We rent titrators to labs that measure water in plastics, powders and tablets, and they keep asking for unattended runs. I need a bench sample changer for Karl Fischer titration: a turntable of 24 vials, an oven that heats one vial at a time to 300 °C, and the titration cell alongside. It plugs into the customer's own titrator over RS-232. It takes standard 22 x 45 mm screw-neck vials (neck 15-425, up to 50 g filled) and our stock 100 mL cell, which is 56 mm across. Vials stay sealed until their turn, and waiting ones stay cool. Carrier gas is nitrogen at 0.5 bar, or room air where there's none, at 200 mL/min.

These units get hard use. Reckon on two full trays a day, 250 days a year, for five years, with people leaning on the tray's edge (25 N anywhere). The tray must come off by hand for washing. Spilt reagent must never reach the mains parts. If the power fails mid-run, nothing may drop and the cell's reagent mustn't be drawn back. Changing a vial should take under 30 seconds. Supply is 230 V, 100 W. It gets 500 x 500 mm of bench to stand on, with free bench on both sides, under a shelf at 450 mm, and one person has to carry it, so 25 kg at most.

We'll take about 100 a year, and I want parts and shop labour under €3,500 each. The maker is a small instrument workshop with a couple of fitters. There's no money for moulds or press tools, and anything that wears has to be a quick swap, because our own technicians do the repairs.

## Design

**Where the oven goes**

The brief fixes the vial, so I start there. Twenty-four vials on a circle of 140 mm radius stand 36.5 mm apart. The caps need a flange to be carried by, 30 mm across, and the fork that lifts them is 34 wide. On a radius of 120 the pitch falls to 31.3 and, at the pocket where the vial is taken, a neighbour's flange begins 14 from the fork's centre line, so the fork's 17 mm half-width would strike it on the way up. At 140 there is just under 2 mm to spare.

An oven under the turntable would save an axis. But its insulated can is 64 mm across, so it reaches under the vials on both sides and warms samples that should stay cool. So the oven stands in a tower beside the table, and a head comes out sideways, takes one vial and carries it in. That costs a lift and an 80 mm shuttle. The pickup pocket is 15 degrees behind the leftmost one. In line with the leftmost, the can's front would lie at y = -32, through the bay wall at -30.

The cell stands in a bay in front of the tower, with the heated tube looping round to the head. The two drying columns stand on a rear shelf at 262 mm. On the tower's roof at 362 their 138 mm would reach 500, above the shelf limit.

**A tray that people lean on**

A solid aluminium tray 32 mm thick starts as a 6.7 kg blank. Two laser-cut stainless discs, the lower of 2 mm and the upper of 3, held 27 apart by six spacers, weigh 2.8 kg and wash easily. The tray rests loose on a 170 mm hub, whose flat has a radius of 84. With no vials the tray weighs about 2.95 kg, so it tips at 2.95 × 9.81 × 84/73 = 33 N on its rim. With an upper disc of 2 mm it would tip at 27 N, and at just over 25 N if six full vials stood together on that side, which sheet a little under 2 mm would use up. Three posts stand 1.5 mm under it just outside the hub; they catch a tipping tray late, and only at their own places. A nose and a diamond pin locate it. They reach in only 3.5 mm, so the tray lifts by its handle and slides out under the hood.

The table hangs far out from the tower. About the tower's right feet, 4.7 kg at 169 mm and 25 N at 326 mm make 15.9 N m, against some 8 N m from the tower's weight. It would fall over, so an outrigger bar carries two levelling feet beyond the table's axis.

The drive is a 42 mm stepper with a 6:1 toothed belt. Driven directly, one pocket would be 8.33 steps; at 6:1 it is 50 full steps. Tray, hub and 24 vials of 50 g have about 0.058 kg m² of inertia. Reaching 30 degrees/s in 0.1 s takes 0.30 N m, and half the motor's holding torque gives 0.26 × 6 / 2 = 0.78. Two 6001 bearings carry the spindle. A 25 N push at the rim is 3.9 N m, or 180 N on each over their 22 mm spacing, which is little for that size.

**Piercing, sealing and letting go**

The vial stays shut by a foil under its cap. In the oven the head seals on the cap, pierces the foil, blows dry gas in and takes wet gas out. Doing this with separate actuators would add a motor and its cable to a moving head. Instead the nozzle cover and fork are one sprung slide. The cover meets the cap, stops, and the lift drives the needles on by another 28 mm. Dry gas then enters about 23 mm under the foil, and wet gas leaves 4.4 mm under it.

Two springs of 0.46 N/mm, compressed by 33 mm, press with 30 N. Full supply pressure on the seal's 11.5 mm circle pushes back with only 104 mm² × 0.05 N/mm² = 5.2 N. At rest the needle point sits just inside the cover, away from fingers. With the hood off and both gas lines undone, the nozzle with its brazed needles comes off by two screws and returns on two dowels, so a technician needs no alignment.

For the lift I weigh a belt against a lead screw. A belt drops the head when the power fails unless I add a brake. A screw of 8 mm with 2 mm lead has a lead angle of about 5 degrees, below the friction angle of brass on steel, so it holds itself. The motor unit is rated here at 60 N, half its thrust. With about 9 N of carriage weight helping and 30 N of spring resisting, 39 N remains for the foil. Two 8 mm rods with long ball bushes take the 50 mm offset between screw and needles.

The shuttle moves 0.35 kg on a level rail, which needs well under 1 N to accelerate, plus the drag of the tubes. Its 28 mm stepper gives 19 N. In a jam the lift's full 120 N acts 50 mm along the rail from the middle of its block, 6 N m, which is why I take the long block.

**Heat, gas and reagent**

The cup is turned aluminium, about 33 g, so it follows a 50 W heater quickly. It has 0.4 mm over the vial. Calcium silicate lagging and ring, a stainless can and ceramic spacers keep the heat from the deck, and a fan cools the tower. A cut-out screwed into the cup opens at 330 °C and stays open.

Gas comes from a nitrogen fitting or a small pump, then passes a flow controller and columns of silica gel and zeolite. A vial that cools on the needles sucks gas in. The vent valve therefore falls open without power and lets that gas come through the drying columns, not from the cell.

The supply sits in the plinth, below the deck that the cell stands on, so spills matter. The bay wall's foot closes the gap between the side panels, a rubber dam crosses the deck behind it, and a welded collar rings the largest hole under the oven. Stop clears a latch that drops the relay for heater and motors.

**Making a hundred without tools**

The frame is laser-cut steel: a 5 mm base plate, 2 mm deck and bulkhead, and folded covers with clinch nuts. Only the bevelled side panels and the bezel have shapes that sheet won't give. Left and right panels differ and there is no money for moulds, so all three are laser-sintered PA12. Hood and guard are acrylic, laser-cut, bent hot and cemented. Bushes, posts and caps are turned; carriage, arm, head and fork are milled aluminium. Motors, rail, belt, cell, valves and the 24 V supply are bought.

Motor and sensor leads run through the plinth and up behind the bulkhead, apart from the mains leads, with a loop to the carriage.

Base, table drive and plinth covers go together first. The deck is built aside with oven, bulkhead and lift. Two dowels under the lift enter the oven's lid, and only then are the oven's floating feet tightened, so the vial stands under the needles. Panels, wiring, columns, hood, cell and guard follow. For washing, the cell comes out with the hood on: with its nut loosened, a hex key frees the tube's sleeve, which slides back 6 mm.

**Check against the brief**

- 24 vials of the given size, 50 g each, the stock cell: met at nominal size. The oven leaves only 0.4 mm for the tolerance of the glass, so a batch of vials must be tried in it.
- RS-232: not shown. Socket and driver are there, but the buyer must tell us which commands the titrators use.
- Sealed until their turn: to be tested. The foil is pierced only in the oven, but its tightness under the cap is unproven.
- 300 °C, with waiting vials cool: to be tested. I expect about 15 W of loss at 300 °C. The rubber seal on the cap is the part I worry about. Its FKM stands about 200 °C for long, so the cap's temperature must be worked out; if it is higher, the seal must be of FFKM.
- Gas: to be tested. The controller covers 300 mL/min, but the pump's 500 is its rating without the resistance of controller and columns. Their pressure drop at 200 has to be set against the pump's curve.
- Vial change under 30 s: met, about 19 s of travel at 20 and 40 mm/s.
- 25 N on the rim: met by the sum. It takes 33 N with the tray empty. Six full vials together on that side take off 1.7 N, which leaves about 31 N. A harder lean would still tip glass vials over.
- Tray off by hand: met, with care. It must rise 3.5 mm to clear the hub, and no more than 7 or the caps strike the hood.
- Power failure: the screw holds the head, met, with 5.2 degrees of lead against 5.9 to 8.8 of friction for oiled brass on steel; suck-back to be tested.
- Spills: to be tested by pouring.
- 230 V, 100 W: to be tested. Heater, tube, gas parts, stirrer and fan add up to 79 W, which leaves 21 W for motors, board and losses. With the motors on as well, the board would take up to 4.7 A, or 113 W at 24 V. So its program switches the 50 W heater off while any of the three steppers is powered, which leaves 63 W, and homes the tray again if someone turns it while its stepper is off. With the steppers off, 79 W and about 3 W for the board make 82 W, or 94 W from the mains if the supply's efficiency is 87%, as I assume. That draw and the cup's cooling are to be tested.
- Space: met, 454 wide, 430 deep from emergency-stop button to nitrogen fitting, 400 high, against 500, 500 and 450. Plugs and cords have 84 mm behind the rear panel. The cell's guard needs about 145 mm more on the left while it swings, and the tray slides out to the right.
- Mass: about 20.5 kg by estimate against 25; to be weighed.
- Five years, 2 × 24 × 250 × 5 = 60,000 strokes: to be tested. The springs run at 8 × 15.2 × 10.1 / (π × 0.9³) = 536 MPa before the curvature factor, with an estimated margin of only 1.2 at 100,000 strokes.
- Quick swap of worn parts: to be timed. The nozzle is one spare, but the hood and two gas lines come off first.
- €3,500: not costed. Parts and shop hours must be priced before release. Sheet parts, stock steppers and the absence of moulds serve it.

One more risk stays open. As the inner needle leaves the foil, the springs push the vial off with only 8 N, so a sticky foil could lift it. The foil's grip must be measured; if it is more, the springs must be stronger and their fatigue worked out anew. One more trade-off is mine: the emergency stop takes 12 mm more of the bench's depth. The lift can press with 120 N, too much to leave to the Stop key alone, so a latching emergency-stop button on the plinth's front, left of the drain, breaks the relay's coil circuit directly, and the relay stays off after the button's release until Start is pressed. If its lead could be swapped with the stirrer's, the coil would be fed through that motor and the button would no longer drop the relay, so its plug fits no other socket on the board.

design.py (build123d, millimetres) builds the pieces and their assembly, and ends with product, the parts list, where each made piece names the folder of its shop programs. Its other words: bodies: what moves as one, the first standing still; joins: how the copies of a body hold; joints: a tree, each at 0 in the pose drawn; after: joints that move first; holds_by: the pair that keeps a setting, or hand, or load; lifts_off: kept on by its weight, or free to be pulled out; loose: taken away before the rest moves; stops: copies that meet at the end of a range; couples: gears, screws, belts and cables; springs: their two ends; cables: drawn only; order: each copy with the way it comes from, and how far; show: about six seconds of the product at work; bends: pressed aside as the other moves; yearly: how many are made in a year; spec: the ratings, loads, sizes and flows of such a product; turn: leaves its place by turning; drives: what moves each axis; tools: tool points with their payload; unit: two parts of one bought reducer or screw. Part 1 of 5:

FILE: design.py
"""Multiple sample changer for Karl Fischer titration: a 24-vial turntable, a lift and shuttle that carry each vial into an oven, and a titration cell."""
import functools
import math
import re

from build123d import *

# Datum: x = 0 is the middle of the tower, y = 0 the turntable's axis, z = 0 the bench.

UP, DOWN, LEFT, RIGHT, FRONT, BACK = (0, 0, 1), (0, 0, -1), (-1, 0, 0), (1, 0, 0), (0, -1, 0), (0, 1, 0)
SIDES = (-1, 1)
PITCH = {2.5: 0.45, 3: 0.5, 4: 0.7, 5: 0.8, 6: 1, 8: 1.25}  # ISO metric coarse
CLEARANCE = {2.2: 2.6, 2.5: 2.9, 2.9: 3.4, 3: 3.4, 4: 4.5, 5: 5.5}  # ISO 273 medium
WASHER = {3: (9, 3.2, 0.8), 4: (9, 4.3, 0.8), 5: (10, 5.3, 1)}  # ISO 7089, and ISO 7093 for M3: outside, bore, thickness
COUNTERSINK = {3: 6.8, 4: 9}  # for ISO 10642
CLINCH = {3: (4.2, 6.3, 1.5), 4: (5.4, 7.9, 2)}  # self-clinching nuts: hole, body, height


def polar(radius, angle, centre=(0, 0)):
    return centre[0] + radius * math.cos(math.radians(angle)), centre[1] + radius * math.sin(math.radians(angle))


def seat(x, y, z, way):
    """A place on a face, with its z along the face's outward normal."""
    return Location(Plane((x, y, z), x_dir=(1, 0, 0) if abs(way[0]) < 1e-9 else (0, 0, 1), z_dir=way))


# ---- Plinth ----
SKIN, SHEET, PLATE = 1.5, 2, 5  # covers, chassis sheet, base plates
FRONT_Y, BACK_Y = -160, 234
BASE_Z, DECK_Z = 12, 81  # underside of the base plate, top of the deck
FLOOR_Z = BASE_Z + PLATE
PLINTH_HALF, PLINTH_JOINT_Y = 67, -92  # over the front cover; where the side covers take over
PLINTH_SIDE_Z, VENT_W = (9, 77), 3
DECK_HALF, DECK_LIP = 71, 10
DECK_NOTCH = (58, 2)  # under the drain cock
PILLAR, PILLAR_H, PILLAR_HOLE = 12, DECK_Z - SHEET - FLOOR_Z, 14
PILLAR_X = PLINTH_HALF - PILLAR / 2
FRONT_PILLARS = [(s * (PILLAR_X - SKIN), -150) for s in SIDES]
SIDE_PILLARS = [(s * PILLAR_X, y) for y in (-62, 126, BACK_Y - SKIN - PILLAR / 2) for s in SIDES]
PILLARS = FRONT_PILLARS + SIDE_PILLARS
COVER_SCREW_Z = (FLOOR_Z + PILLAR_HOLE, FLOOR_Z + PILLAR_H - PILLAR_HOLE)
FEET = [(s * 56, y) for y in (-133, 205) for s in SIDES]
FOOT_D, FOOT_SEAT = (20, 17), 3.4
SPILL_Y, SPILL_Z, SPILL_OUT, SPILL_T = (-52, 80), (52, 59, 69), 95, 1  # floor, lip and flange heights
DECK_GROMMET = (-36, 152)
DAM, DAM_Y = 6, -8  # a rubber strip across the deck, behind the bay wall: a spill runs off the deck's edges in front of it
DECK_COLLAR = (22, 1, 6.5)  # diameter, wall and height of the collar in the hole under the oven

# ---- Turntable ----
TABLE = (225, 0)
VIALS, VIAL_R = 24, 140
STEP = 360 / VIALS
STATION_ANGLE = 165
DISC_T, UPPER_T, LOWER_Z, UPPER_Z = 2, 3, 89, 118  # the upper disc's weight holds the tray down when someone leans on its edge
LOWER_D, UPPER_D = 310, 314
POCKET_D, DRAIN_D = 23, 6
SPACER_D, SPACER_H = 8, UPPER_Z - LOWER_Z - DISC_T
SPACERS = [polar(107, 60 * k, TABLE) for k in range(6)]
TRAY_TOP = UPPER_Z + UPPER_T
HANDLE_D, HANDLE_SPAN, HANDLE_H, HANDLE_R, HANDLE_THREAD = 6, 76, 29, 6, 7
COLLAR_D, COLLAR_H, COLLAR_FLOOR = 13, 3, 1
PIN_D, PIN_R, PIN_FLATS = 6, 31, (2, 30)  # a diamond pin: the width of its lands and the angle of its reliefs
PEG_H, PEG_CONE, SOCKET_CONE = 3.5, 1.7, 0.8  # spindle nose and drive pin find the tray from 2.5 aside
PIN_AT = polar(PIN_R, STATION_ANGLE - 180)
BUSH_FOOT, BUSH_BODY, BUSH_SOCKET = 12, 16, 5  # the tray's two locating bushes
CENTRE_HEAD, DRIVE_HEAD = (12, 1, 2), (6, 8, 0.3)  # their heads: diameter, height over the upper disc, chamfer
TRAY_LIFT = 5  # frees the tray from the hub, and keeps the caps under the hood
SIGHT_D, SIGHT_AT = 7, polar(38, STATION_ANGLE)  # the hole that marks pocket 1
VIAL_Z = LOWER_Z + DISC_T
VIAL_D, VIAL_WALL, VIAL_BODY, VIAL_SHOULDER, VIAL_H = 22, 1, 31, 35, 45.4
NECK_D, NECK_PITCH, NECK_BORE, NECK_LIP = 14.7, 1.41, 10, (13.2, 1.2)  # glass finish GPI 15-425; the plain lip above its thread
FOIL_T, SEAL_T, SEAL_D, SEAL_BORE = 0.1, 1, 13.3, 6.4  # both pass flat through the cap's thread; the washer presses the foil on the glass lip
RING_D, RING_H = 17, 1.5
CAP_Z, CAP_H, CAP_D, CAP_FLANGE = 37, 11, 30, 3
CAP_BARREL, CAP_FOOT, CAP_CONE, CAP_HOLE, CAP_ROOF = 21, 17, 3.5, 5, 1.5
CAP_CORE, CAP_SEAT, CAP_RELIEF = 13.5, 1.5, (15, 2.2)  # the thread's crests; the depth of the seat of that size which centres both discs; the relief under it
VIAL_PLACES = [Pos(*polar(VIAL_R, STEP * k, TABLE), VIAL_Z) for k in range(VIALS)]

# ---- Table drive ----
BEAM_T, BEAM_HALF, BEAM_START, BEAM_END = 6, 53.5, -60, 218
BEAM_Z = BASE_Z - BEAM_T
LOW_HALF, LOW_BOTTOM, LOW_TOP = BEAM_HALF + SKIN, 7, 38
LOW_SCREWS = ((81, 28), (206.5, 15))  # x and z
LOW_BLOCK, LOW_BLOCK_OFF = (16, 8, 22), 4
LOW_BLOCKS = [(x - LOW_BLOCK_OFF, s * (BEAM_HALF - LOW_BLOCK[1] / 2)) for x, _ in LOW_SCREWS for s in SIDES]
HOUSING_D, HOUSING_Z = 102, (7.5, 74)
HOUSING_GAPS = ((0, 40, 31.5), (180, 85, 36))  # middle, half angle and height of the gaps for outrigger and belt
DRIVE_PLATE_D, DRIVE_PLATE_T = HOUSING_D - 2 * SKIN - 0.2, 6
DRIVE_TOP = HOUSING_Z[1]
DRIVE_PILLAR, DRIVE_PILLAR_R, DRIVE_PILLAR_ANGLES = 10, 44, (60, 300, 180)
DRIVE_PILLAR_H = DRIVE_TOP - DRIVE_PLATE_T - BASE_Z
OUTRIGGER_X, OUTRIGGER_HALF, OUTRIGGER, OUTRIGGER_Z, OUTRIGGER_LAP, OUTRIGGER_SCREW_Y = 272, 92, (15, 22), 9, 73, 66
OUTRIGGER_TOP = OUTRIGGER_Z + OUTRIGGER[1]
POSTS = [(OUTRIGGER_X, s * 82) for s in SIDES]
POST_D, POST_THREAD, POST_STUD, POST_FLATS = 13, 6, 8, (11, 5, 12)  # the last: across its spanner flats, and their ends
INNER_POST, INNER_POST_D, INNER_COLLAR_D, INNER_COLLAR_Z = (128, -3), 8, 10, (44, 52)
PAD_D, PAD_H, PAD_PEG, PAD_GAP = 8, 2.5, (4, 6), 1.5  # the tray runs this far over the pads
POST_TOP = LOWER_Z - PAD_GAP - PAD_H
STAND_AT, STAND = (126, 12), (14, 6, 66)
BEARING_BORE, BEARING_D, BEARING_W = 12, 28, 8  # 6001-2Z
BEARING_Z = (48, 70)
QUILL_D, QUILL_FLANGE, QUILL_LIP, QUILL_SCREW_R = 36, (56, 4), (25, 2), 23
QUILL_TOP = BEARING_Z[1] + BEARING_W
SPINDLE_Z, SPINDLE_SEAT, SPINDLE_SLIP, SPINDLE_FLAT, SPINDLE_FLAT_L = (18, LOWER_Z + PEG_H), 12.01, 11.96, 5.2, 8
SPINDLE_RELIEF, INNER_SPACER = 11.8, (16, 12.2)  # between the bearings' seats; outside and bore
SPINDLE_COLLAR, SPINDLE_FLANGE, NOSE_D = (14, 0.5), 24, 8
HUB_Z, HUB_D, HUB_SKIRT, HUB_SCREW_R, HUB_COUNTERSINK = 83, 170, (76, 70, 6), 9, 7.2
BELT_Z, BELT_W, BELT_PITCH, BELT_TEETH = 24.5, 6, 2, 250  # GT2
MOTOR_TEETH, TABLE_TEETH = 16, 96  # 6 : 1, so 50 full steps a vial
BELT_RUNS = BELT_PITCH * (BELT_TEETH - (MOTOR_TEETH + TABLE_TEETH) / 2)
BELT_CENTRES = (BELT_RUNS + math.sqrt(BELT_RUNS**2 - 2 * ((TABLE_TEETH - MOTOR_TEETH) * BELT_PITCH / math.pi) ** 2)) / 4  # where the belt is taut
TABLE_MOTOR = (TABLE[0] - BELT_CENTRES, 0, 43)
PULLEY_HUB, PULLEY_SET_Z = (30, 39), 34  # hub diameter and top
INDEX_D, INDEX_T, INDEX_SLOT, INDEX_SCREW_R = 68, 1, (1.2, 5.5), 10.5
SADDLE_L, SADDLE_HALF, SADDLE_FOOT, SADDLE_HOLES, SADDLE_SLIDE = 50, 25, 40, (26, 67), 4  # the table motor's bracket
WIRE_HOLDERS, WIRE_WINDOW = [(x, 33) for x in (100, 146)], (9, 17, 23)  # keep the leads off the belt: width, floor and roof

# ---- Tower ----
HALF, FACE_HALF, TOP_Z = 70, 50, 362
FACE_Y, BULKHEAD_Y = -30, 107
SEAM_Z = 241  # between the bay wall and the control cover
PANEL_WALL, PANEL_FLAT, PANEL_LEDGE = 3, 59.5, 46
PANEL_FRONT, PANEL_TOP = FACE_Y + SKIN, TOP_Z - SKIN
PANEL_BEVEL_Y, PANEL_BEVEL_Z, PANEL_BLEND = -16.5, 340, 4
DOOR_Y, DOOR_Z, NOZZLE_WAY = (PANEL_BEVEL_Y, 70), (87, 236.5), (15, 56)  # the head's way out, higher for the nozzle
TRAY_NOTCH = (-21, 148)  # the door's front edge is cut back up to this height, 3 clear of discs and caps
BAY_SCREW_X, BAY_SCREW_Z = 44.5, (104, 208)
PANEL_SCREW_X, PANEL_SCREW_Z = 57, (128, 300)
BULKHEAD_BACK = BULKHEAD_Y + SHEET
BULKHEAD_HALF = HALF - SKIN - 2 * SHEET
WINGS, WING_OUT = ((156, 180), (208, 232)), 84  # the bulkhead's lugs for the hood plate
BULKHEAD_TABS, TAB_DEEP = ((88, 120), (239, 259)), 18
TOWER_GROMMETS = [(s * 38, z) for z in (104, 248) for s in SIDES]
CABINET_Z, CABINET_SCREW_Z = 262, (100, 249)
WINDOW_HALF, WINDOW_Z = 40, (259, 353)
PANEL_TILT, BEZEL_FLOOR, BEZEL_DEEP, BEZEL_Z = 4, 3, 10, (SEAM_Z + 2, 360)
BEZEL_STUD_X, BEZEL_STUD_Z = 28, (250, 356.3)
CONSOLE = Pos(0, -25, sum(WINDOW_Z) / 2) * Rot(90 - PANEL_TILT, 0, 0)  # the middle of the recessed face
LCD_V, LCD_WINDOW, LCD_FRAME, LCD_BOARD, LCD_HOLES = 21, (64, 13), (70, 18, 6), (84, 26), (78, 19)
KEYPAD, KEYPAD_TAIL_V = (78, 92, 1), -39  # a sealed membrane over the whole face
TAIL, TAIL_SLOT = (12, 0.3), (16, 2)  # its bare film tail, 11 tracks at 1 mm, passes through the bezel
KEY, KEY_PITCH, KEY_V, KEY_PROUD, KEY_TRAVEL = (19, 12.6, 0.8), (20.2, 14), -14.5, 1.3, 0.25
KEYS = [(i * KEY_PITCH[0], KEY_V + j * KEY_PITCH[1]) for j in (1, 0, -1) for i in (-1, 0, 1)]
PCB_T = 1.6
KEY_BOARD, KEY_BOARD_V, KEY_BOARD_N, KEY_BOARD_HOLES = (78, 40), -14, -11, (68, 30)
KEY_SOCKETS = {"control": (6, (-26, 0)), "display": (10, (0, 13))}  # pins and place, on the back
TAIL_SOCKET, TAIL_MOUTH = (0, -12.5), (5, 1.1)  # the tail's ZIF socket, on the back, opens downward: its place; its mouth's reach and height

# ---- Guard and hood ----
ACRYLIC = 3
GUARD_X, GUARD_Y, GUARD_Z, GUARD_R, GUARD_RETURN = (-64, 50), -140, (91.5, 241), 26, 70  # its free edge turns back by so many degrees, and so swings past the sample port
GUARD_STEP = (-8, 103)  # from this x on, the lower edge is raised to swing over the drain cock
GUARD_OPEN, GUARD_LIFT = 170.5, 27  # back against the side panel; up off its pins and clear of the cock
CATCH_X, CATCH = 36, (16, 8, 6)  # a magnet under the lid holds on the steel bay wall
HINGE_AT, HINGE_Z, HINGE_H, HINGE_T, HINGE_KNUCKLE = (-67.2, -32), (96, 188), 30, 1.5, 6
HINGE_HOLES, HINGE_SCREW_X, HINGE_SCREW_Y = (6, 24), -55, -46
HOOD_X, HOOD_Y, HOOD_Z, HOOD_R = (50.5, 182), (-112, 116), (146, 242.5), 62
SHIELD_X, SHIELD_Z, SHIELD_FLANGE = (71, 173), 149, 18
HOOD_SCREW_X = (106, 142)
KEY_HOLE = 5  # through the hood, for a hex key to each set screw of the tube's clamp

# ---- Oven ----
STATION = tuple(round(v, 1) for v in polar(VIAL_R, STATION_ANGLE, TABLE))
STROKE = 80
OVEN = (STATION[0] - STROKE, STATION[1])
OVEN_GAP, CAN_D, CAN_WALL, CAN_H = 5, 64, 1.5, 35
CAN_Z = DECK_Z + OVEN_GAP + SKIN
OVEN_TOP = CAN_Z + CAN_H + SKIN
OVEN_SCREWS = [polar(CAN_D / 2 + 3.3, angle) for angle in (50, 130, 250)]  # clear of the fork and of the vial's way
OVEN_FLOAT = 2  # the play of its screws in the deck: they are tightened once the lift's dowels stand in its lid
CUP_D, CUP_BORE, CUP_H, CUP_FLOOR, CUP_Z = 32, VIAL_D + 0.4, 27, 3, 93.5
HEATER_T, HEATER_H = 2, 24
OVEN_RING_H, OVEN_MOUTH, GASKET_T = 4, 24, 1.5
RING_BORE, LID_BORE = CUP_D + 0.25, 46  # the ring centres the cup, which grows by 0.2 when hot; the lid centres the ring, and keeps 7 from the cup
OVEN_RING_Z, LAGGING_D = CUP_Z + CUP_H - OVEN_RING_H, CAN_D - 2 * CAN_WALL - 0.6
WELL_R = (CUP_D + CUP_BORE) / 4  # under the cup's wall: thermocouple behind, heater leads in front, cut-out on the left
CUTOUT_XY, CUTOUT, CUTOUT_TABS = (-WELL_R, 0), (16, 12, 9), (-5, 5)  # diameter, body and tabs; it is screwed into the cup itself
LEAD_HOLE = 8
FAN_Z, FAN, FAN_HOLES, FAN_BORE, FAN_WAY = 105, (40, 10), 32, 37.4, 35

# ---- Lift ----
SEALING, OVERTRAVEL = -62, 1.5  # the lift works between its switches, at 0 (carrying) and here; each slide's stops lie beyond its stations
LIFT_RANGE = (SEALING - OVERTRAVEL, OVERTRAVEL)
LIFT_Y, ROD_X, ROD_D = 85, 40, 8
RODS = [(s * ROD_X, LIFT_Y) for s in SIDES]
LIFT_LEAD, SHUTTLE_LEAD = 2, 4
BUSH_D, BUSH_L, BUSH_SPAN = 15, 45, 35  # LM8LUU
CARRIAGE, CARRIAGE_MID = (130, 26, 32.6), 223
CARRIAGE_FRONT, CARRIAGE_TOP = LIFT_Y - CARRIAGE[1] / 2, CARRIAGE_MID + CARRIAGE[2] / 2
BUFFER = (14, 3)
LIFT_PLATE_T, LIFT_PLATE_MID, LIFT_PLATE_ARM = 8, 44, (100, 18)
LIFT_PLATE_Z = (CARRIAGE_MID - BUSH_L / 2 + LIFT_RANGE[0] - BUFFER[1] - LIFT_PLATE_T, CARRIAGE_MID + BUSH_L / 2 + LIFT_RANGE[1] + BUFFER[1])
LIFT_TOP = LIFT_PLATE_Z[1] + LIFT_PLATE_T
LIFT_SCREW_X = 8
DOWEL_D, DOWEL_L, DOWELS = 4, 14, [(s * 29, LIFT_Y) for s in SIDES]  # from the lower plate into the oven's lid
NEMA17, NEMA11 = dict(side=42.3, length=34, pitch=31, hole=3), dict(side=28, length=32, pitch=23, hole=2.5)  # NEMA ICS 16 flanges
MOTOR_PILOT, SHAFT_FLAT = 22, 0.5
LIFT_NUT = dict(bore_d=8, barrel=10.2, flange=22, thick=3.5, length=10, circle=16, holes=(45, 135, 225, 315), hole=3.5)
FLAG_X, FLAG_H, FLAG_T = -18, 12, 1
LIFT_SWITCH_Z = (CARRIAGE_MID + SEALING - FLAG_H / 2, CARRIAGE_MID + FLAG_H / 2)
SLOT_SWITCH = dict(length=24.5, body=12.4, width=6.3, height=10.8, ear=3, slot=3.1, holes=19)
EYE, EYE_HOLES = (12, 20, 6), (8, 16)  # reflective sensor; holes behind its lens

# ---- Shuttle and head ----
SHUTTLE_RANGE = (-OVERTRAVEL, STROKE + OVERTRAVEL)
RAIL_Z, RAIL_L, RAIL, RAIL_SINK, RAIL_HOLES = 213.5, 130, (12, 8), 4.5, [25 * k for k in range(-2, 3)]  # MGN12
BLOCK_X, BLOCK_L, BLOCK_W, BLOCK_H, BLOCK_HOLES, BLOCK_THREAD = -STROKE / 2, (32.4, 45.4), 27, 13, (20, 20), 3.5  # MGN12H; its steel, and over its end caps
SHUTTLE_MOTOR = (-33, 52, 247.5)
SHUTTLE_NUT = dict(bore_d=5, barrel=8, flange=19, thick=3, length=7, circle=13.5, holes=(0, 180), hole=2.9)
BRACKET_X, BRACKET_STRIP_TOP, BRACKET_SCREW_X, BRACKET_SCREW_Z = (-24, 19), 244, (-26, 14), 235.5  # its flange is a low strip between these
SHUTTLE_EYE_X = -58
ARM_BACK, ARM_T, ARM_X, ARM_Z = CARRIAGE_FRONT - BLOCK_H, 5, (-55, -25, 25), (199, 227)
LUG_X, LUG_FRONT, LUG_H = (SHUTTLE_MOTOR[0] + SHEET + OVERTRAVEL, -22), 44, 20  # it meets the bracket at one end and the stop pin at the other
STOP_AT, STOP_L, STOP_IN = (LUG_X[1] + SHUTTLE_RANGE[1] + DOWEL_D / 2, 234), 24, 7
FORK_Z, FORK_T, FORK_RECESS, FORK_X, FORK_W = 168.5, 4, 1, (-30, 14), 34
FORK_SEAT = CAP_D + 0.4  # the floor of the cone that centres the cap's flange
HEAD_X, HEAD_FRONT, HEAD_Z, HEAD_WINDOW = (-28, 15, 21), -22, (214, 230), 8.5  # left, and the ends of its rear and front horns
HEAD_SCREW_X, HEAD_SCREW_Z = (-24, 9), 220.5
# Nozzle cover and fork are one sprung slide: it stays on the cap while the needles go on down into the vial.
STRIPPER_X, STRIPPER_Y, STRIPPER_Z, STRIPPER_T = (FORK_X[0], 20), (-21, 16), 178.5, 4.5
HEEL_X, HEEL_HALF = (FORK_X[0], -19), 14
GLAND_Z, GLAND_T, GLAND_W, GLAND_HOLE = STRIPPER_Z + STRIPPER_T, 1, 11.5, 3.2  # ISO 273 fine, which leaves the guide screws' shoulders a land
SPRING_Z = GLAND_Z + GLAND_T
STRIPPER_TRAVEL = HEAD_Z[0] - SPRING_Z
GUIDE_XY, GUIDE_D, GUIDE_L, GUIDE_THREAD, GUIDE_HEAD = [(-15, 7), (14, (HEAD_FRONT - HEAD_WINDOW) / 2)], 4, 50, 5, (7, 2.5)
HEAD_TOP, HEAD_CHANNEL = SPRING_Z + GUIDE_L, 14.5  # the block rises over the springs' pockets; the nozzle's ears lie in a channel between them
# The face seal is captive in a dovetail, whose outer lip is the cover's and whose inner lip is the gland's.
CORD, FACE_SEAL, FACE_SEAL_DEEP, DOVETAIL = 1.5, 10, 1.15, (1.2, 0.2)  # the groove's mouth and the land of its lips; it widens at 45 degrees
DOVETAIL_MOUTH = [FACE_SEAL + CORD + s * DOVETAIL[0] for s in SIDES]
DOVETAIL_FLOOR = [d + s * 2 * (FACE_SEAL_DEEP - DOVETAIL[1]) for s, d in zip(SIDES, DOVETAIL_MOUTH)]
GLAND_D, NEEDLE_SEAL, NEEDLE_GUIDE = 17, (6, 2), (9, 1.5)  # the gland, and its seats for the Y-seal and the guide above that: diameter and depth
SPRING_D, SPRING_WIRE, SPRING_COILS, SPRING_FREE, SPRING_SEAT = 11, 0.9, 12, 52, 17  # two of 0.46 N/mm: 4.6 N at rest, 31 N on the face seal
SPRING_L = STRIPPER_TRAVEL + SPRING_SEAT
GUIDE_BUSH_D, GUIDE_BUSH_BODY, GUIDE_BUSH_Z = 6.5, 8, HEAD_Z[0] + SPRING_SEAT
NOZZLE, NOZZLE_H, NOZZLE_EAR, NOZZLE_SINK = 14, 20.5, (17.5, 4.5), (6.2, 1.8)  # the ears' reach and thickness; the counterbores in them
INSULATOR = (NOZZLE, NOZZLE_EAR[0] - HEAD_WINDOW, 1.5)  # a rigid pad under the whole of each ear
EAR_Y, EAR_SCREW_X, EAR_DOWEL_X, EAR_DOWEL, EAR_DOWEL_IN = HEAD_WINDOW + INSULATOR[1] / 2, -2.5, 4, (3, 10), 5  # the rear ear; the front one is turned half round
NOZZLE_TOP = HEAD_Z[1] + INSULATOR[2] + NOZZLE_EAR[1]
NOZZLE_Z = NOZZLE_TOP - NOZZLE_H
NOZZLE_PORTS = (7, 16.5)  # wet gas out, dry gas in
# The outer needle's nose is closed round the inner one, so it only widens that one's hole in the foil. Its ports lie in a neck that passes inside the seal's lip.
OUTER_NEEDLE, INNER_NEEDLE = (3.5, 2.7, 19.5), (1.6, 0.15, 48)  # diameter, bore and reach under the body; diameter, wall and length
NEEDLE_NOSE, NEEDLE_NECK, NEEDLE_RAMP = (2.1, 2), (3, 2.2, 5), 2  # the nose's tip and length; the neck's diameter, bore and end; the cone up to the shank
NEEDLE_PORTS, NEEDLE_PORT = 4, (1, 3.5)  # diameter and height: wet gas leaves 4.4 under the foil, dry gas enters 23 under it
NEEDLE_COLLAR, NEEDLE_SPIGOT = (7, 1), 4  # the collar stands it square on the body, and the spigot centres it
INNER_SEAT, INNER_MITRE = 13.5, 60  # the depth of the inner needle's shoulder in the body, and the slant of its point
OUTER_NEEDLE_Z, INNER_NEEDLE_Z = NOZZLE_Z - OUTER_NEEDLE[2], NOZZLE_Z + INNER_SEAT - INNER_NEEDLE[2]
PICK = VIAL_Z + CAP_Z + CAP_H - CAP_FLANGE - 1.5 - FORK_Z - FORK_T  # the lift's height to slip the fork under a cap

# ---- Cell bay ----
CELL, CELL_Z, CELL_D, CELL_H, CELL_WALL = (0, -93), 98, 56, 58, 2
NECKS = {"generator": (-12, 2, 18), "detector": (3, -18, 8), "dryer": (2, 16, 10), "bubbler": (19, 0, 9)}  # x, y, bore
NECK_TOP = 69
PORT = Rot(0, 0, -31) * Pos(19.5, 0, 37) * Rot(0, 44, 0)  # the slanted sample port; it points out in front of clamp and hood
LEVEL_MARKS, LEVEL_MARK = (12, 24), (12, 0.8, 0.3)  # their heights; length, width and depth
PORT_NUT, PORT_TOP = (17.5, 24.5), 39
ELECTRODE_CAP, ELBOW_Z = (80, 97), (92, 101, 106)
COCK, COCK_HANDLE, COCK_LEVER = (0, -66.5, -5), 18.5, (-9, 13, 23)  # the last: the handle's tail, step and tip
HOLDER_D, HOLDER_H, HOLDER_ROOM = 72, 24, (40, 14)
HOLDER_SEAL, HOLDER_REBATE = (66, 2), 1.6  # an O-ring round its foot keeps spills from the stirrer's holes in the deck
DRAIN_NOTCH, DRAIN_NOTCH_R, DRAIN_NOTCH_Z = 10, 27, 14  # width; the centre of its round end; its floor
STIRRER_HOLES, STIRRER_SHAFT = 17, 3
CARRIER, CARRIER_Z, CARRIER_SET_Z, MAGNET, MAGNET_R = (28, 8), 85, 89, (6, 3), 9
TUBE_Z, TUBE_D, SLEEVE_D, SLEEVE_X, SLEEVE_BEND = 176, 14, 15, (27, 36, 76), (48, 40)  # nut, sleeve and the start of its bend; radius and angle
STIFF_X = 70  # the heated tube is stiff only as far as its clamp; from here on the sleeve is a thin soft skin that bends with it
FITTING_H, BARB_H = 16, 10
CLAMP_X, CLAMP, CLAMP_Z = 62, (10, 28, 36), 147
STEM, STEM_IN = (6, 35), 9  # the clamp's stem slides in the hollow post: diameter and length; its depth in the block
THUMB_Z, THUMB_L, THUMB_HEAD, THUMB_COLLAR = 136.5, 6, (12, 2.5), (6, 5)  # DIN 464 M3; it sets the clamp's height
CLAMP_FOOT, CLAMP_FOOT_X, CLAMP_FOOT_Z, CLAMP_POST_D = (23, 38), 60.5, 88, 15
CLAMP_SPACERS = [(56, CELL[1] + s * 13) for s in SIDES]
STRAP_HOLES, STRAP_OFF, SLEEVE_SCREW = 21.5, 2.3, (60, 180)  # the last: x and z of the set screw on the sleeve
UNIONS, UNION_THREAD = [(s * 27, 185) for s in SIDES], 8
UNION_FRONT, UNION_BACK, UNION_ELBOW = 14, 11, 18
CELL_SOCKETS = [(-31, 122), (-31, 142)]

# ---- Holes that fit ----
LEAD_IN = 0.5
PIN_SEAT, DOWEL_SEAT, STANDOFF_SEAT, BUSH_PRESS = PIN_D - 0.03, DOWEL_D - 0.02, 4.2, 0.03  # press fits
PIN_HOLE, COLLAR_BORE, ROD_SEAT, PILOT_SEAT, SHAFT_SEAT = PIN_D + 0.05, HANDLE_D + 0.1, ROD_D + 0.01, MOTOR_PILOT + 0.1, STIRRER_SHAFT + 0.02  # sliding fits
SLIP = 0.04  # off a turned spigot, for a reamed hole
GUIDE_BORE, DOWEL_HOLE, STEM_HOLE, SPRING_POCKET = GUIDE_D + 0.1, DOWEL_D + 0.1, STEM[0] + 0.1, SPRING_D + 0.5
EAR_DOWEL_SEAT, EAR_DOWEL_HOLE = EAR_DOWEL[0] - 0.02, EAR_DOWEL[0] + 0.05
NEEDLE_WAY, NEEDLE_HOLE = OUTER_NEEDLE[0] + 0.15, OUTER_NEEDLE[0] + 0.7  # in the guide, and in the gland's floor
NEEDLE_SEAT, INNER_HOLE, MAGNET_SEAT = OUTER_NEEDLE[0] + 0.05, INNER_NEEDLE[0] + 0.1, MAGNET[0] + 0.1  # for braze and glue
NOZZLE_BORES = ((NEEDLE_SEAT, NOZZLE_PORTS[0] + 2.5), (INNER_HOLE, INNER_SEAT), (INNER_NEEDLE[0] - 2 * INNER_NEEDLE[1], NOZZLE_PORTS[1] - 1))

# ---- Drying columns ----
COLUMNS = [(s * 31, 150) for s in SIDES]
COLUMN_D, COLUMN_WALL, COLUMN_TOP = 45, 3, 393
COLUMN_BORE = COLUMN_D - 2 * COLUMN_WALL
# Each column is a closed cartridge that pulls out of its socket by hand. All its O-rings are greased, and squeezed by an eighth.
SEAL_CORD, SEAL_GROOVE = 2, (1.75, 2.8)  # depth under the bore, and width
SOCKET_H, SOCKET_BORES, SOCKET_STEP, PORT_R = 26, (12, 28), 9, 11  # the small bore is the outlet, the large one the inlet
FOOT_FLANGE, FOOT_PLUG, FOOT_PORT_R, COLUMN_PLUG = 3, 6, 9, COLUMN_BORE - 0.4
FOOT_Z, FOOT_GROOVES = CABINET_Z + SOCKET_H, (-13, -4)
COLUMN_Z = FOOT_Z + FOOT_FLANGE
LID_D, LID_H, LID_PLUG, LID_GROOVE, COLUMN_MOUTH = 44, 7, 10, -5, 39.5
RISER_D, RISER_WALL, RISER_IN, RISER_TOP, RISER_PLUG = 5, 1, 5, 381, (3.5, 6)
GAS_WAY, RISER_SEAT = 2.5, RISER_D + 0.1
SPONGE_T, FILL_TOP = 4, 379

# ---- Rear cabinet and electrics ----
SUPPLY_AT, SUPPLY, SUPPLY_HOLES = (0, 121), (97, 159, 30), (77, 117)
TERMINALS = {name: (9.5 * (3 - k), 71, 19.5) for k, name in enumerate(("live", "neutral", "earth", "0 V", "second 0 V", "second 24 V", "24 V"))}
EARTH_AT = [(25, 222), (25, 209), (-15, 222), (-15, 209)]  # a screw of its own on bare metal for each lead: mains, supply, rear panel, deck
DECK_EARTH, REAR_EARTH, STUD_FLANGE, TAG_T, TOOTHED_WASHER = (6, 152), (-22, 40), 1, 0.8, (8, 4.3, 0.8)
EARTH_NUT, EARTH_STUD_L = (7, 3.2), 10  # on a stud, the tag lies between a plain nut and a lock nut
INLET_AT, INLET_CUT, INLET_HOLES = (20, 52), (47.5, 27.5), 40  # IEC 60320 C14
INLET_TABS = (-15, -1, 8.5)  # earth, neutral, live
SERIAL_AT, SERIAL_CUT, SERIAL_HOLES = (20, 205), (19.5, 11), 25  # D-sub 9
TITRATOR_AT, NITROGEN_AT, FILTER_AT = (-30, 205), (-35, 165), (35, 165)
EMERGENCY_AT, EMERGENCY_RING, EMERGENCY_HEAD = (-40, 46), (36, 2), (30, 9, 23)  # on the front cover, left of the drain; ring: diameter and thickness; head: diameter, underside and top
EMERGENCY_THREAD, EMERGENCY_BODY, EMERGENCY_NUT = (16, 12), (15, 26), (20, 8)  # diameters and ends behind the cover's face; the nut's flats and height
PUMP_AT, FLOW_AT, VALVES = (37, 190), (3, 196), [(-34, y) for y in (177, 197, 217)]  # purge, vent and source valve
PUMP_HOLES, FLOW_HOLES, VALVE_HOLES, UNIT_EAR = 54, 52, 42, 2  # each is screwed down by its ears, from above
PUMP_PORTS, FLOW_PORTS = [(6, -14, 31), (-6, -14, 31)], [(0, 15, 57), (0, -15, 57)]  # in, out
VALVE_PORTS = [(13, 0, 23), (-13, -4.5, 23), (-13, 4.5, 23)]  # common, at rest, switched
BOARD, BOARD_HOLES, BOARD_STANDOFF = (120, 108), (110, 98), 12
BOARD_AT = Location(Plane((0, BULKHEAD_Y + BOARD_STANDOFF, 189), x_dir=LEFT, z_dir=BACK))
JST = {  # the header's pitch, its length beyond that of its poles, its depth and height; the height with its plug in; amperes a pole
    "ZH": dict(pitch=1.5, ends=1.5, deep=3.5, high=4.5, mated=5.6, amps=1), "PH": dict(pitch=2, ends=1.9, deep=4.5, high=6, mated=8, amps=2),
    "XH": dict(pitch=2.5, ends=2.4, deep=5.8, high=7, mated=9.8, amps=3), "VH": dict(pitch=3.96, ends=0, deep=8.5, high=10.9, mated=16.5, amps=10),
}
SOCKETS = {  # on the control board: pins and place
    "supply": (5, (43.5, -48)), "table motor": (4, (28.5, -48)), "index": (3, (16, -48)), "home": (3, (4.5, -48)), "heater": (2, (35, 7)),
    "emergency stop": (3, (-6, -48)), "stirrer": (2, (-15, -48)), "fan": (2, (-24, -48)), "vial": (3, (-34.5, -48)), "heated tube": (2, (-45, -48)),
    "source valve": (2, (14, -37)), "purge valve": (2, (5, -37)), "flow": (4, (-7, -37)), "pump": (2, (-19, -37)), "vent valve": (2, (-52, -38)),
    "thermocouple": (2, (-52, -30)), "lift bottom": (3, (26, -37)),
    "serial": (3, (44, 48)), "lift top": (3, (31, 48)), "shuttle motor": (4, (17, 48)), "shuttle home": (3, (3, 48)), "lift motor": (4, (-10, 48)), "panel": (6, (-27, 48)),
}
# Leads share a plug only where they share its pin-out: the motors, the optical sensors, and the small loads behind the relay.
SERIES = {**dict.fromkeys([*SOCKETS, *KEY_SOCKETS], "XH"), "heater": "VH", "fan": "ZH", "emergency stop": "ZH", "thermocouple": "PH", "serial": "PH", "flow": "PH"}


def grid(width, height, centre=(0, 0)):
    return [(centre[0] + i * width / 2, centre[1] + j * height / 2) for j in SIDES for i in SIDES]


def pair(centre, span, along):
    return [(centre[0] + s * span / 2 * along[0], centre[1] + s * span / 2 * along[1]) for s in SIDES]


# ---- Where the pieces stand ----
BASE_AT, BEAM_AT, DECK_AT = Pos(0, 0, BASE_Z), Pos(*TABLE, BEAM_Z), Pos(0, 0, DECK_Z)
AXIS_AT = Pos(*TABLE, 0)
OVEN_AT = Pos(*OVEN, 0)
FACE_AT, BULKHEAD_AT, REAR_AT = Pos(0, FACE_Y, 0), Pos(0, BULKHEAD_Y, 0), Pos(0, BACK_Y, 0)
CARRIAGE_AT = Pos(0, LIFT_Y, CARRIAGE_MID)
CELL_AT = Pos(*CELL, CELL_Z)
TABLE_MOTOR_AT = Pos(*TABLE_MOTOR) * Rot(180, 0, 90)
LIFT_MOTOR_AT = Pos(0, LIFT_Y, LIFT_TOP) * Rot(180, 0, 90)
SHUTTLE_MOTOR_AT = Location(Plane(SHUTTLE_MOTOR, x_dir=FRONT, z_dir=RIGHT))
LIFT_NUT_AT = Pos(0, LIFT_Y, CARRIAGE_TOP)
SHUTTLE_NUT_AT = seat(LUG_X[1], *SHUTTLE_MOTOR[1:], RIGHT)
INDEX_SWITCH_AT = seat(TABLE[0] - DRIVE_PILLAR_R + DRIVE_PILLAR / 2, 0, PULLEY_HUB[1] + INDEX_T / 2, RIGHT)
LIFT_SWITCHES = [seat(FLAG_X, BULKHEAD_BACK + SLOT_SWITCH["ear"], z, FRONT) for z in LIFT_SWITCH_Z]
VIAL_EYE_AT = Pos(64, STATION[1], DECK_Z + 20) * Rot(0, 0, 90)
SHUTTLE_EYE_AT = Pos(SHUTTLE_EYE_X, CARRIAGE_FRONT + 1, CARRIAGE_TOP - CARRIAGE[2]) * Rot(0, 180, 0)
HOME_EYE_AT = Pos(STAND_AT[0], STAND_AT[1] + STAND[1] / 2, BASE_Z + STAND[2] + 3) * Rot(-90, 0, 0)
KEY_BOARD_AT = CONSOLE * Pos(0, KEY_BOARD_V, KEY_BOARD_N)
LCD_AT = CONSOLE * Pos(0, LCD_V, -BEZEL_FLOOR)
KEY_PLUGS = {name: KEY_BOARD_AT * Pos(*at) * Rot(180, 0, 0) for name, (_, at) in KEY_SOCKETS.items()}
TAIL_SOCKET_AT = KEY_BOARD_AT * Pos(*TAIL_SOCKET) * Rot(180, 0, 0)
PLUGS = {name: BOARD_AT * Pos(*at, PCB_T) for name, (_, at) in SOCKETS.items()}
STUDS = [seat(s * BEZEL_STUD_X, PANEL_FRONT, z, BACK) for z in BEZEL_STUD_Z for s in SIDES]
BOARD_STANDOFFS = [BOARD_AT * Pos(*at, -BOARD_STANDOFF) for at in grid(*BOARD_HOLES)]
SIDE_X = PLINTH_HALF + SKIN
UNDER_DECK = DECK_Z - SHEET
EARTH_STUDS = [seat(*DECK_EARTH, DECK_Z, UP), seat(REAR_EARTH[0], BACK_Y - SKIN, REAR_EARTH[1], FRONT)]
EARTH_TAGS = [Pos(*at, FLOOR_Z) for at in EARTH_AT] + [at * Pos(0, 0, STUD_FLANGE + EARTH_NUT[1]) for at in EARTH_STUDS]
EARS = [Rot(0, 0, turn) * Pos(0, EAR_Y) for turn in (180, 0)]  # about the nozzle's axis
EAR_DOWELS = [at * Pos(EAR_DOWEL_X, 0) for at in EARS]

# Each set of screws: its standard, and the seats of its heads. The holes of the pieces follow from these.
# Set screws, and all screws of the table, its drive, the lift and the head, go in with thread lock.
SCREWS = {
    "Foot screw": ("ISO7380 M4x8", [seat(*at, BASE_Z - FOOT_SEAT, DOWN) for at in FEET]),
    "Pillar screw": ("ISO7380 M4x10", [seat(*at, BASE_Z, DOWN) for at in PILLARS]),
    "Deck screw": ("ISO7380 M4x8", [seat(*at, DECK_Z, UP) for at in SIDE_PILLARS]),
    "Beam screw": ("ISO7380 M5x12", [seat(*at, BEAM_Z - WASHER[5][2], DOWN) for at in grid(108, 90)]),
    "Front cover screw": ("ISO7380 M3x6", [seat(math.copysign(PLINTH_HALF, x), y, z, RIGHT if x > 0 else LEFT) for x, y in FRONT_PILLARS for z in COVER_SCREW_Z]),
    "Side cover screw": ("ISO7380 M3x6", [seat(math.copysign(SIDE_X, x), y, z, RIGHT if x > 0 else LEFT) for x, y in SIDE_PILLARS for z in COVER_SCREW_Z]),
    "Spill tray screw": ("ISO7380 M3x5", [seat(SIDE_X + SPILL_T, y, SPILL_Z[2] - 5, RIGHT) for y in (SPILL_Y[0] + 20, SPILL_Y[1] - 20)]),
    "Supply screw": ("ISO7380 M3x8", [seat(*at, BASE_Z, DOWN) for at in grid(*SUPPLY_HOLES, SUPPLY_AT)]),
    "Earth screw": ("ISO4762 M4x8", [seat(*at, FLOOR_Z + TAG_T + TOOTHED_WASHER[2], UP) for at in EARTH_AT]),
    "Saddle screw": ("ISO7380 M4x8", [seat(*at, FLOOR_Z + SHEET + WASHER[4][2], UP) for at in grid(*SADDLE_HOLES, TABLE_MOTOR)]),
    "Table motor screw": ("ISO4762 M3x6", [TABLE_MOTOR_AT * Pos(*at, SHEET) for at in grid(NEMA17["pitch"], NEMA17["pitch"])]),
    "Pinion set screw": ("ISO4026 M3x4", [seat(TABLE_MOTOR[0] - 6, 0, BELT_Z + 7.5, LEFT)]),
    "Drive pillar screw": ("ISO7380 M4x12", [seat(*polar(DRIVE_PILLAR_R, a, TABLE), BEAM_Z, DOWN) for a in DRIVE_PILLAR_ANGLES]),
    "Drive plate screw": ("ISO7380 M4x12", [seat(*polar(DRIVE_PILLAR_R, a, TABLE), DRIVE_TOP, UP) for a in DRIVE_PILLAR_ANGLES]),
    "Quill screw": ("ISO7380 M4x12", [seat(*polar(QUILL_SCREW_R, 120 * k, TABLE), QUILL_TOP + SHEET, UP) for k in range(3)]),
    "Pulley set screw": ("ISO4026 M4x8", [seat(TABLE[0], SPINDLE_FLAT + 8, PULLEY_SET_Z, BACK)]),
    "Hub screw": ("ISO10642 M3x10", [seat(*polar(HUB_SCREW_R, 120 * k, TABLE), LOWER_Z - 0.2, UP) for k in range(3)]),
    "Index screw": ("ISO7380 M3x6", [seat(*polar(INDEX_SCREW_R, 30 + 120 * k, TABLE), PULLEY_HUB[1] + INDEX_T, UP) for k in range(3)]),
    "Index switch screw": ("ISO7380 M3x8", [INDEX_SWITCH_AT * Pos(s * SLOT_SWITCH["holes"] / 2, 0, SLOT_SWITCH["ear"]) for s in SIDES]),
    "Housing screw": ("ISO7380 M3x6", [seat(*polar(HOUSING_D / 2, 120 * k, TABLE), DRIVE_TOP - DRIVE_PLATE_T / 2, (*polar(1, 120 * k), 0)) for k in range(3)]),
    "Outrigger screw": ("ISO4762 M5x25", [seat(OUTRIGGER_X, s * OUTRIGGER_SCREW_Y, OUTRIGGER_TOP, UP) for s in SIDES]),
    "Low block screw": ("ISO7380 M3x10", [seat(x - LOW_BLOCK_OFF, y, BEAM_Z, DOWN) for x, y in LOW_BLOCKS]),
    "Low cover screw": ("ISO7380 M3x6", [seat(x, s * LOW_HALF, z, (0, s, 0)) for x, z in LOW_SCREWS for s in SIDES]),
    "Inner post screw": ("ISO7380 M4x12", [seat(*INNER_POST, BEAM_Z, DOWN)]),
    "Stand screw": ("ISO7380 M3x10", [seat(*at, BEAM_Z, DOWN) for at in pair(STAND_AT, 8, RIGHT)]),
    "Home eye screw": ("ISO7380 M3x12", [HOME_EYE_AT * Pos(0, y, EYE[2]) for y in EYE_HOLES]),
    "Lower disc screw": ("ISO10642 M3x8", [seat(*at, LOWER_Z, DOWN) for at in SPACERS]),
    "Upper disc screw": ("ISO7380 M3x8", [seat(*at, TRAY_TOP, UP) for at in SPACERS]),
    "Handle screw": ("ISO7380 M4x10", [seat(*at, UPPER_Z, DOWN) for at in pair(TABLE, HANDLE_SPAN, BACK)]),
    "Bulkhead screw": ("ISO7380 M4x6", [seat(s * x, BULKHEAD_Y - 11, UNDER_DECK, DOWN) for x in (31, 43) for s in SIDES]),
    "Bay foot screw": ("ISO7380 M3x5", [seat(s * 28, FACE_Y + 11, UNDER_DECK, DOWN) for s in SIDES]),
    "Bay wall screw": ("ISO7380 M3x5", [seat(s * BAY_SCREW_X, FACE_Y, z, FRONT) for s in SIDES for z in BAY_SCREW_Z]),
    "Side panel screw": ("ISO7380 M3x6", [seat(s * PANEL_SCREW_X, BULKHEAD_BACK, z, BACK) for s in SIDES for z in PANEL_SCREW_Z]),
    "Control cover screw": ("ISO7380 M3x5", [seat(s * 30, BULKHEAD_BACK + SKIN, TOP_Z - 13, BACK) for s in SIDES]),
    "Display screw": ("TAPPING 2.2x6.5", [LCD_AT * seat(*at, -LCD_FRAME[2] - PCB_T, DOWN) for at in grid(*LCD_HOLES)]),
    "Key board screw": ("TAPPING 2.9x8", [KEY_BOARD_AT * seat(*at, 0, DOWN) for at in grid(*KEY_BOARD_HOLES)]),
    "Shelf screw": ("ISO7380 M3x5", [seat(x, BULKHEAD_BACK + SKIN, CABINET_Z + 9, BACK) for x in (-PANEL_SCREW_X - 2, PANEL_SCREW_X + 2)]),
    "Rear panel screw": ("ISO7380 M3x6", [seat(s * PILLAR_X, BACK_Y, FLOOR_Z + PILLAR_H / 2, BACK) for s in SIDES]),
    "Cabinet screw": ("ISO7380 M3x5", [seat(s * HALF, y, z, (s, 0, 0)) for s in SIDES for y in (BULKHEAD_Y + 12, BACK_Y - 12) for z in CABINET_SCREW_Z]),
    "Inlet screw": ("ISO7380 M3x6", [seat(x, BACK_Y + 3, z, BACK) for x, z in pair(INLET_AT, INLET_HOLES, BACK)]),
    "Serial screw": ("ISO7380 M3x6", [seat(x, BACK_Y + 1, z, BACK) for x, z in pair(SERIAL_AT, SERIAL_HOLES, RIGHT)]),
    "Board screw": ("ISO7380 M3x6", [BOARD_AT * Pos(*at, PCB_T) for at in grid(*BOARD_HOLES)]),
    "Fan screw": ("ISO7380 M3x14", [seat(x, BULKHEAD_BACK + FAN[1], z, BACK) for x, z in grid(FAN_HOLES, FAN_HOLES, (0, FAN_Z))]),
    "Gas unit screw": ("ISO7380 M3x6", [seat(*at, DECK_Z + UNIT_EAR, UP) for at in pair(PUMP_AT, PUMP_HOLES, BACK) + pair(FLOW_AT, FLOW_HOLES, BACK) + [p for v in VALVES for p in pair(v, VALVE_HOLES, RIGHT)]]),
    "Column screw": ("ISO7380 M3x8", [seat(*at, CABINET_Z - SKIN, DOWN) for c in COLUMNS for at in pair(c, 28, BACK)]),
    "Oven foot screw": ("ISO7380 M3x14", [OVEN_AT * seat(*at, UNDER_DECK - WASHER[3][2], DOWN) for at in OVEN_SCREWS]),
    "Oven lid screw": ("ISO7380 M3x6", [OVEN_AT * seat(*at, OVEN_TOP, UP) for at in OVEN_SCREWS]),
    "Lift plate screw": ("ISO7380 M4x8", [seat(s * LIFT_SCREW_X, BULKHEAD_BACK, z + LIFT_PLATE_T / 2, BACK) for z in LIFT_PLATE_Z for s in SIDES]),
    "Rod set screw": ("ISO4026 M4x6", [seat(s * (ROD_X + ROD_D / 2 + 6), LIFT_Y, z + LIFT_PLATE_T / 2, (s, 0, 0)) for z in LIFT_PLATE_Z for s in SIDES]),
    "Lift motor screw": ("ISO4762 M3x12", [LIFT_MOTOR_AT * Pos(*at, LIFT_PLATE_T) for at in grid(NEMA17["pitch"], NEMA17["pitch"])]),
    "Lift nut screw": ("ISO7380 M3x8", [LIFT_NUT_AT * Pos(*polar(LIFT_NUT["circle"] / 2, a), LIFT_NUT["thick"]) for a in LIFT_NUT["holes"]]),
    "Lift switch screw": ("ISO7380 M3x8", [at * seat(s * SLOT_SWITCH["holes"] / 2, 0, 0, DOWN) for at in LIFT_SWITCHES for s in SIDES]),

    "Flag screw": ("ISO7380 M3x6", [seat(FLAG_X + x, LIFT_Y + CARRIAGE[1] / 2 + FLAG_T, CARRIAGE_MID, BACK) for x in (11, 25)]),
    "Rail screw": ("ISO4762 M3x8", [seat(x, CARRIAGE_FRONT - RAIL[1] + RAIL_SINK, RAIL_Z, FRONT) for x in RAIL_HOLES]),
    "Shuttle bracket screw": ("ISO7380 M3x8", [seat(x, CARRIAGE_FRONT - SHEET, BRACKET_SCREW_Z, FRONT) for x in BRACKET_SCREW_X]),
    "Shuttle motor screw": ("ISO4762 M2.5x5", [SHUTTLE_MOTOR_AT * Pos(*at, SHEET) for at in grid(NEMA11["pitch"], NEMA11["pitch"])]),
    "Shuttle nut screw": ("ISO4762 M2.5x8", [SHUTTLE_NUT_AT * Pos(*polar(SHUTTLE_NUT["circle"] / 2, a), SHUTTLE_NUT["thick"]) for a in SHUTTLE_NUT["holes"]]),
    "Shuttle eye screw": ("ISO7380 M3x12", [SHUTTLE_EYE_AT * Pos(0, y, EYE[2]) for y in EYE_HOLES]),
    "Arm screw": ("ISO4762 M3x8", [seat(x, ARM_BACK - ARM_T, z, FRONT) for x, z in grid(*BLOCK_HOLES, (BLOCK_X, RAIL_Z))]),
    "Head screw": ("ISO10642 M4x12", [seat(OVEN[0] + x, ARM_BACK, HEAD_SCREW_Z, BACK) for x in HEAD_SCREW_X]),
    "Fork screw": ("ISO10642 M3x10", [OVEN_AT * seat(sum(HEEL_X) / 2, s * 10, FORK_Z, DOWN) for s in SIDES]),
    "Nozzle screw": ("ISO7380 M3x10", [OVEN_AT * at * Pos(EAR_SCREW_X, 0, NOZZLE_TOP - NOZZLE_SINK[1]) for at in EARS]),
    "Vial eye screw": ("ISO7380 M3x12", [VIAL_EYE_AT * Pos(0, y, EYE[2]) for y in EYE_HOLES]),
    "Eye standoff screw": ("ISO7380 M3x6", [VIAL_EYE_AT * seat(0, y, -20 - SHEET, DOWN) for y in EYE_HOLES]),
    "Stirrer screw": ("ISO7380 M3x5", [seat(*at, DECK_Z, UP) for at in pair(CELL, STIRRER_HOLES, RIGHT)]),
    "Carrier set screw": ("ISO4026 M3x10", [seat(CELL[0], CELL[1] + STIRRER_SHAFT / 2 - SHAFT_FLAT + 10, CARRIER_SET_Z, BACK)]),
    "Holder screw": ("TAPPING 2.9x9.5", [seat(*polar(28, 90 + 120 * k, CELL), UNDER_DECK, DOWN) for k in range(3)]),
    "Clamp foot screw": ("ISO7380 M3x14", [seat(*at, CLAMP_FOOT_Z + SHEET, UP) for at in CLAMP_SPACERS]),
    "Clamp post screw": ("ISO4762 M4x8", [seat(CLAMP_X, CELL[1], CLAMP_FOOT_Z, DOWN)]),
    "Clamp set screw": ("ISO4026 M4x10", [seat(CLAMP_X, CELL[1] - STEM[0] / 2 - 10, CLAMP_Z + 5, FRONT)]),
    "Strap screw": ("ISO7380 M3x6", [seat(*at, CLAMP_Z + CLAMP[2] + SKIN, UP) for at in pair((CLAMP_X + STRAP_OFF, CELL[1]), STRAP_HOLES, BACK)]),
    "Sleeve set screw": ("ISO4026 M3x6", [seat(SLEEVE_SCREW[0], CELL[1] - math.sqrt((SLEEVE_D / 2) ** 2 - (SLEEVE_SCREW[1] - TUBE_Z - 1.15) ** 2) - 6, SLEEVE_SCREW[1], FRONT)]),
    "Hinge screw": ("ISO7380 M3x5", [seat(HINGE_SCREW_X, PANEL_FRONT - HINGE_T, z + h, FRONT) for z in HINGE_Z for h in HINGE_HOLES]),
    "Guard screw": ("ISO7380 M3x8", [seat(GUARD_X[0] - HINGE_T, HINGE_SCREW_Y, z + h, LEFT) for z in HINGE_Z for h in HINGE_HOLES]),
    "Shield screw": ("ISO7380 M3x6", [seat(WING_OUT - 6, BULKHEAD_Y, z, FRONT) for low, high in WINGS for z in (low + 5, high - 5)]),
    "Hood screw": ("ISO7045 M4x8", [seat(x, BULKHEAD_Y - 5, HOOD_Z[1], UP) for x in HOOD_SCREW_X]),
}
INSERTS = [at * Pos(0, 0, -t) for name, t in (("Bay wall screw", SKIN), ("Side panel screw", SHEET), ("Hinge screw", HINGE_T)) for at in SCREWS[name][1]]

# Sheet is too thin to tap, so these sets go into clinch nuts: for each screw, the sheet that holds its nut and the thickness that it clamps.
CLINCHED = {
    "Spill tray screw": 2 * [("Right plinth side", SPILL_T + SKIN)],
    "Clamp foot screw": 2 * [("Deck", CLAMP_FOOT_Z + SHEET - UNDER_DECK)],
    "Gas unit screw": 10 * [("Deck", UNIT_EAR + SHEET)],
    "Bay foot screw": 2 * [("Bay wall", SHEET + SKIN)],
    "Bulkhead screw": 4 * [("Bulkhead", 2 * SHEET)],
    "Control cover screw": 2 * [("Bulkhead", SKIN + SHEET)],
    "Shelf screw": 2 * [("Bulkhead", SKIN + SHEET)],
    "Fan screw": 4 * [("Bulkhead", FAN[1] + SHEET)],
    "Cabinet screw": 2 * (2 * [("Bulkhead", SKIN + SHEET)] + 2 * [("Rear panel", 2 * SKIN)]),
    "Inlet screw": 2 * [("Rear panel", 3 + SKIN)],
    "Shield screw": 4 * [("Shield plate", 2 * SHEET)],
    "Hood screw": 2 * [("Shield plate", ACRYLIC + SHEET)],
}
CLINCH_NUTS = {d: [(sheet, at * seat(0, 0, -grip, DOWN)) for name, nuts in CLINCHED.items() if f"M{d}x" in SCREWS[name][0] for (sheet, grip), at in zip(nuts, SCREWS[name][1])] for d in CLINCH}


# ---- Features ----
def block(x, y, z, mode=Mode.ADD):
    """A box between two values of each axis."""
    with Locations((sum(x) / 2, sum(y) / 2, sum(z) / 2)):
        Box(abs(x[1] - x[0]), abs(y[1] - y[0]), abs(z[1] - z[0]), mode=mode)


def boss(d, z, *places, mode=Mode.ADD):
    """A cylinder between two heights, at each place."""
    with Locations(*(places or [(0, 0)])):
        with Locations((0, 0, sum(z) / 2)):
            Cylinder(d / 2, abs(z[1] - z[0]), mode=mode)


def bore(d, z, *places):
    boss(d, z, *places, mode=Mode.SUBTRACT)


def tap(d, depth, *places):
    """A thread into the face at each place, with the tap drill's run-out below it."""
    bore(d, (0, -depth), *places)
    bore(d - PITCH[d], (0, -depth - 2 * PITCH[d]), *places)


def lead_in(d, *places):
    """A chamfer at the mouth of a hole, in the face at each place."""
    with Locations(*places):
        Cone(d / 2, d / 2 + LEAD_IN, LEAD_IN, align=(Align.CENTER, Align.CENTER, Align.MAX), mode=Mode.SUBTRACT)


def size_of(standard):
    d, length = re.search(r"([\d.]+)x([\d.]+)", standard).groups()
    return float(d), float(length)


def seats(origin, name):
    """The seats of a set of screws, in the frame of the piece that stands at origin."""
    return [origin.inverse() * at for at in SCREWS[name][1]]


def clearance_for(origin, *names):
    for name in names:
        d, length = size_of(SCREWS[name][0])
        bore(CLEARANCE[d], (0.5, -length), *seats(origin, name))


def threads_for(origin, *names, beyond=1.0):
    for name in names:
        d, length = size_of(SCREWS[name][0])
        tap(d, length + beyond, *seats(origin, name))


def countersinks_for(origin, name, t):
    d = size_of(SCREWS[name][0])[0]
    with Locations(*seats(origin, name)):
        CounterSinkHole(CLEARANCE[d] / 2, COUNTERSINK[d] / 2, t, 90)


def slots_for(origin, name, length, t):
    """Slots along x for a set of upright screws, through a plate that stands on z = 0."""
    with BuildSketch() as slots:
        with Locations(*[(at.position.X, at.position.Y) for at in seats(origin, name)]):
            SlotCenterToCenter(length, CLEARANCE[size_of(SCREWS[name][0])[0]])
    extrude(slots.sketch, amount=t, mode=Mode.SUBTRACT)


def clinch_holes(origin, sheet):
    for d, nuts in CLINCH_NUTS.items():
        for at in [at for holder, at in nuts if holder == sheet]:
            bore(CLINCH[d][0], (0, -SHEET), origin.inverse() * at)


def folded(plane, skin, t, radius=None):
    """The section of a bent sheet: skin gives the corners of one face, and the sheet lies to its left."""
    corners = [Vector(p) for p in skin]
    ways = [(b - a).normalized() for a, b in zip(corners, corners[1:])]
    lefts = [Vector(-w.Y, w.X) for w in ways]
    other = [p + (a + b) * (t / (1 + a.dot(b))) for p, a, b in zip(corners, [lefts[0], *lefts], [*lefts, lefts[-1]])]
    outer = [a.cross(b).Z > 0 for a, b in zip(ways, ways[1:])]
    radius = radius or t
    with BuildSketch(plane) as section:
        with BuildLine():
            FilletPolyline(*corners, radius=[radius + t * o for o in outer])
            FilletPolyline(*other, radius=[radius + t * (not o) for o in outer])
            Line(corners[0], other[0])
            Line(corners[-1], other[-1])
        make_face()
    return section.sketch


def outline(plane, corners, radii=()):
    """A polygon; radii rounds the corners of those numbers."""
    with BuildSketch(plane) as shape:
        with BuildLine():
            Polyline(*corners, close=True)
        make_face()
        for k, radius in dict(radii).items():
            fillet(shape.vertices().sort_by_distance((*corners[k], 0))[0], radius)
    return shape.sketch


def turned(corners, radii=()):
    """Half a section for a revolve about z, from (diameter, z)."""
    return outline(Plane.XZ, [(d / 2, z) for d, z in corners], radii)


def across_x(x):
    return Plane.YZ.offset(x)


def across_y(y):
    return Plane.XZ.offset(-y)


def across_z(z):
    return Plane.XY.offset(z)


def sweep_by(section, way, length, mode=Mode.ADD):
    extrude(section, amount=length, dir=way, mode=mode)


def vents(plane, centre, count, length, t):
    """A column of ventilation slots, too narrow for a finger."""
    with BuildSketch(plane) as slots:
        with Locations(centre):
            with GridLocations(0, 8, 1, count):
                SlotOverall(length, VENT_W)
    extrude(slots.sketch, amount=t, both=True, mode=Mode.SUBTRACT)


def flutes(d, z, count, width):
    """Round grooves for the fingers, along a cylinder between two heights."""
    bore(width, z, *[polar(d / 2 + width / 4, 360 * (k + 0.5) / count) for k in range(count)])


# ---- Plinth ----
def make_base_plate():
    front, back, nose = FRONT_Y + 3, BACK_Y - SKIN, PLINTH_HALF - SKIN - 0.2
    side = [(nose, front), (nose, PLINTH_JOINT_Y + 1), (PLINTH_HALF, PLINTH_JOINT_Y + 4), (PLINTH_HALF, back)]
    with BuildPart() as plate:
        sweep_by(outline(Plane.XY, side + [(-x, y) for x, y in side[::-1]], {0: 2, 7: 2}), UP, PLATE)
        clearance_for(BASE_AT, "Pillar screw", "Supply screw")
        threads_for(BASE_AT, "Foot screw", "Beam screw", "Saddle screw", "Earth screw", beyond=2)
    return plate.part


def make_pillar():
    with BuildPart() as pillar:
        block((-PILLAR / 2, PILLAR / 2), (-PILLAR / 2, PILLAR / 2), (0, PILLAR_H))
        tap(4, 7.5, seat(0, 0, 0, DOWN), seat(0, 0, PILLAR_H, UP))
        tap(3, PILLAR, *[seat(PILLAR / 2, 0, z - FLOOR_Z, RIGHT) for z in COVER_SCREW_Z], seat(0, PILLAR / 2, PILLAR_H / 2, BACK))
    return pillar.part
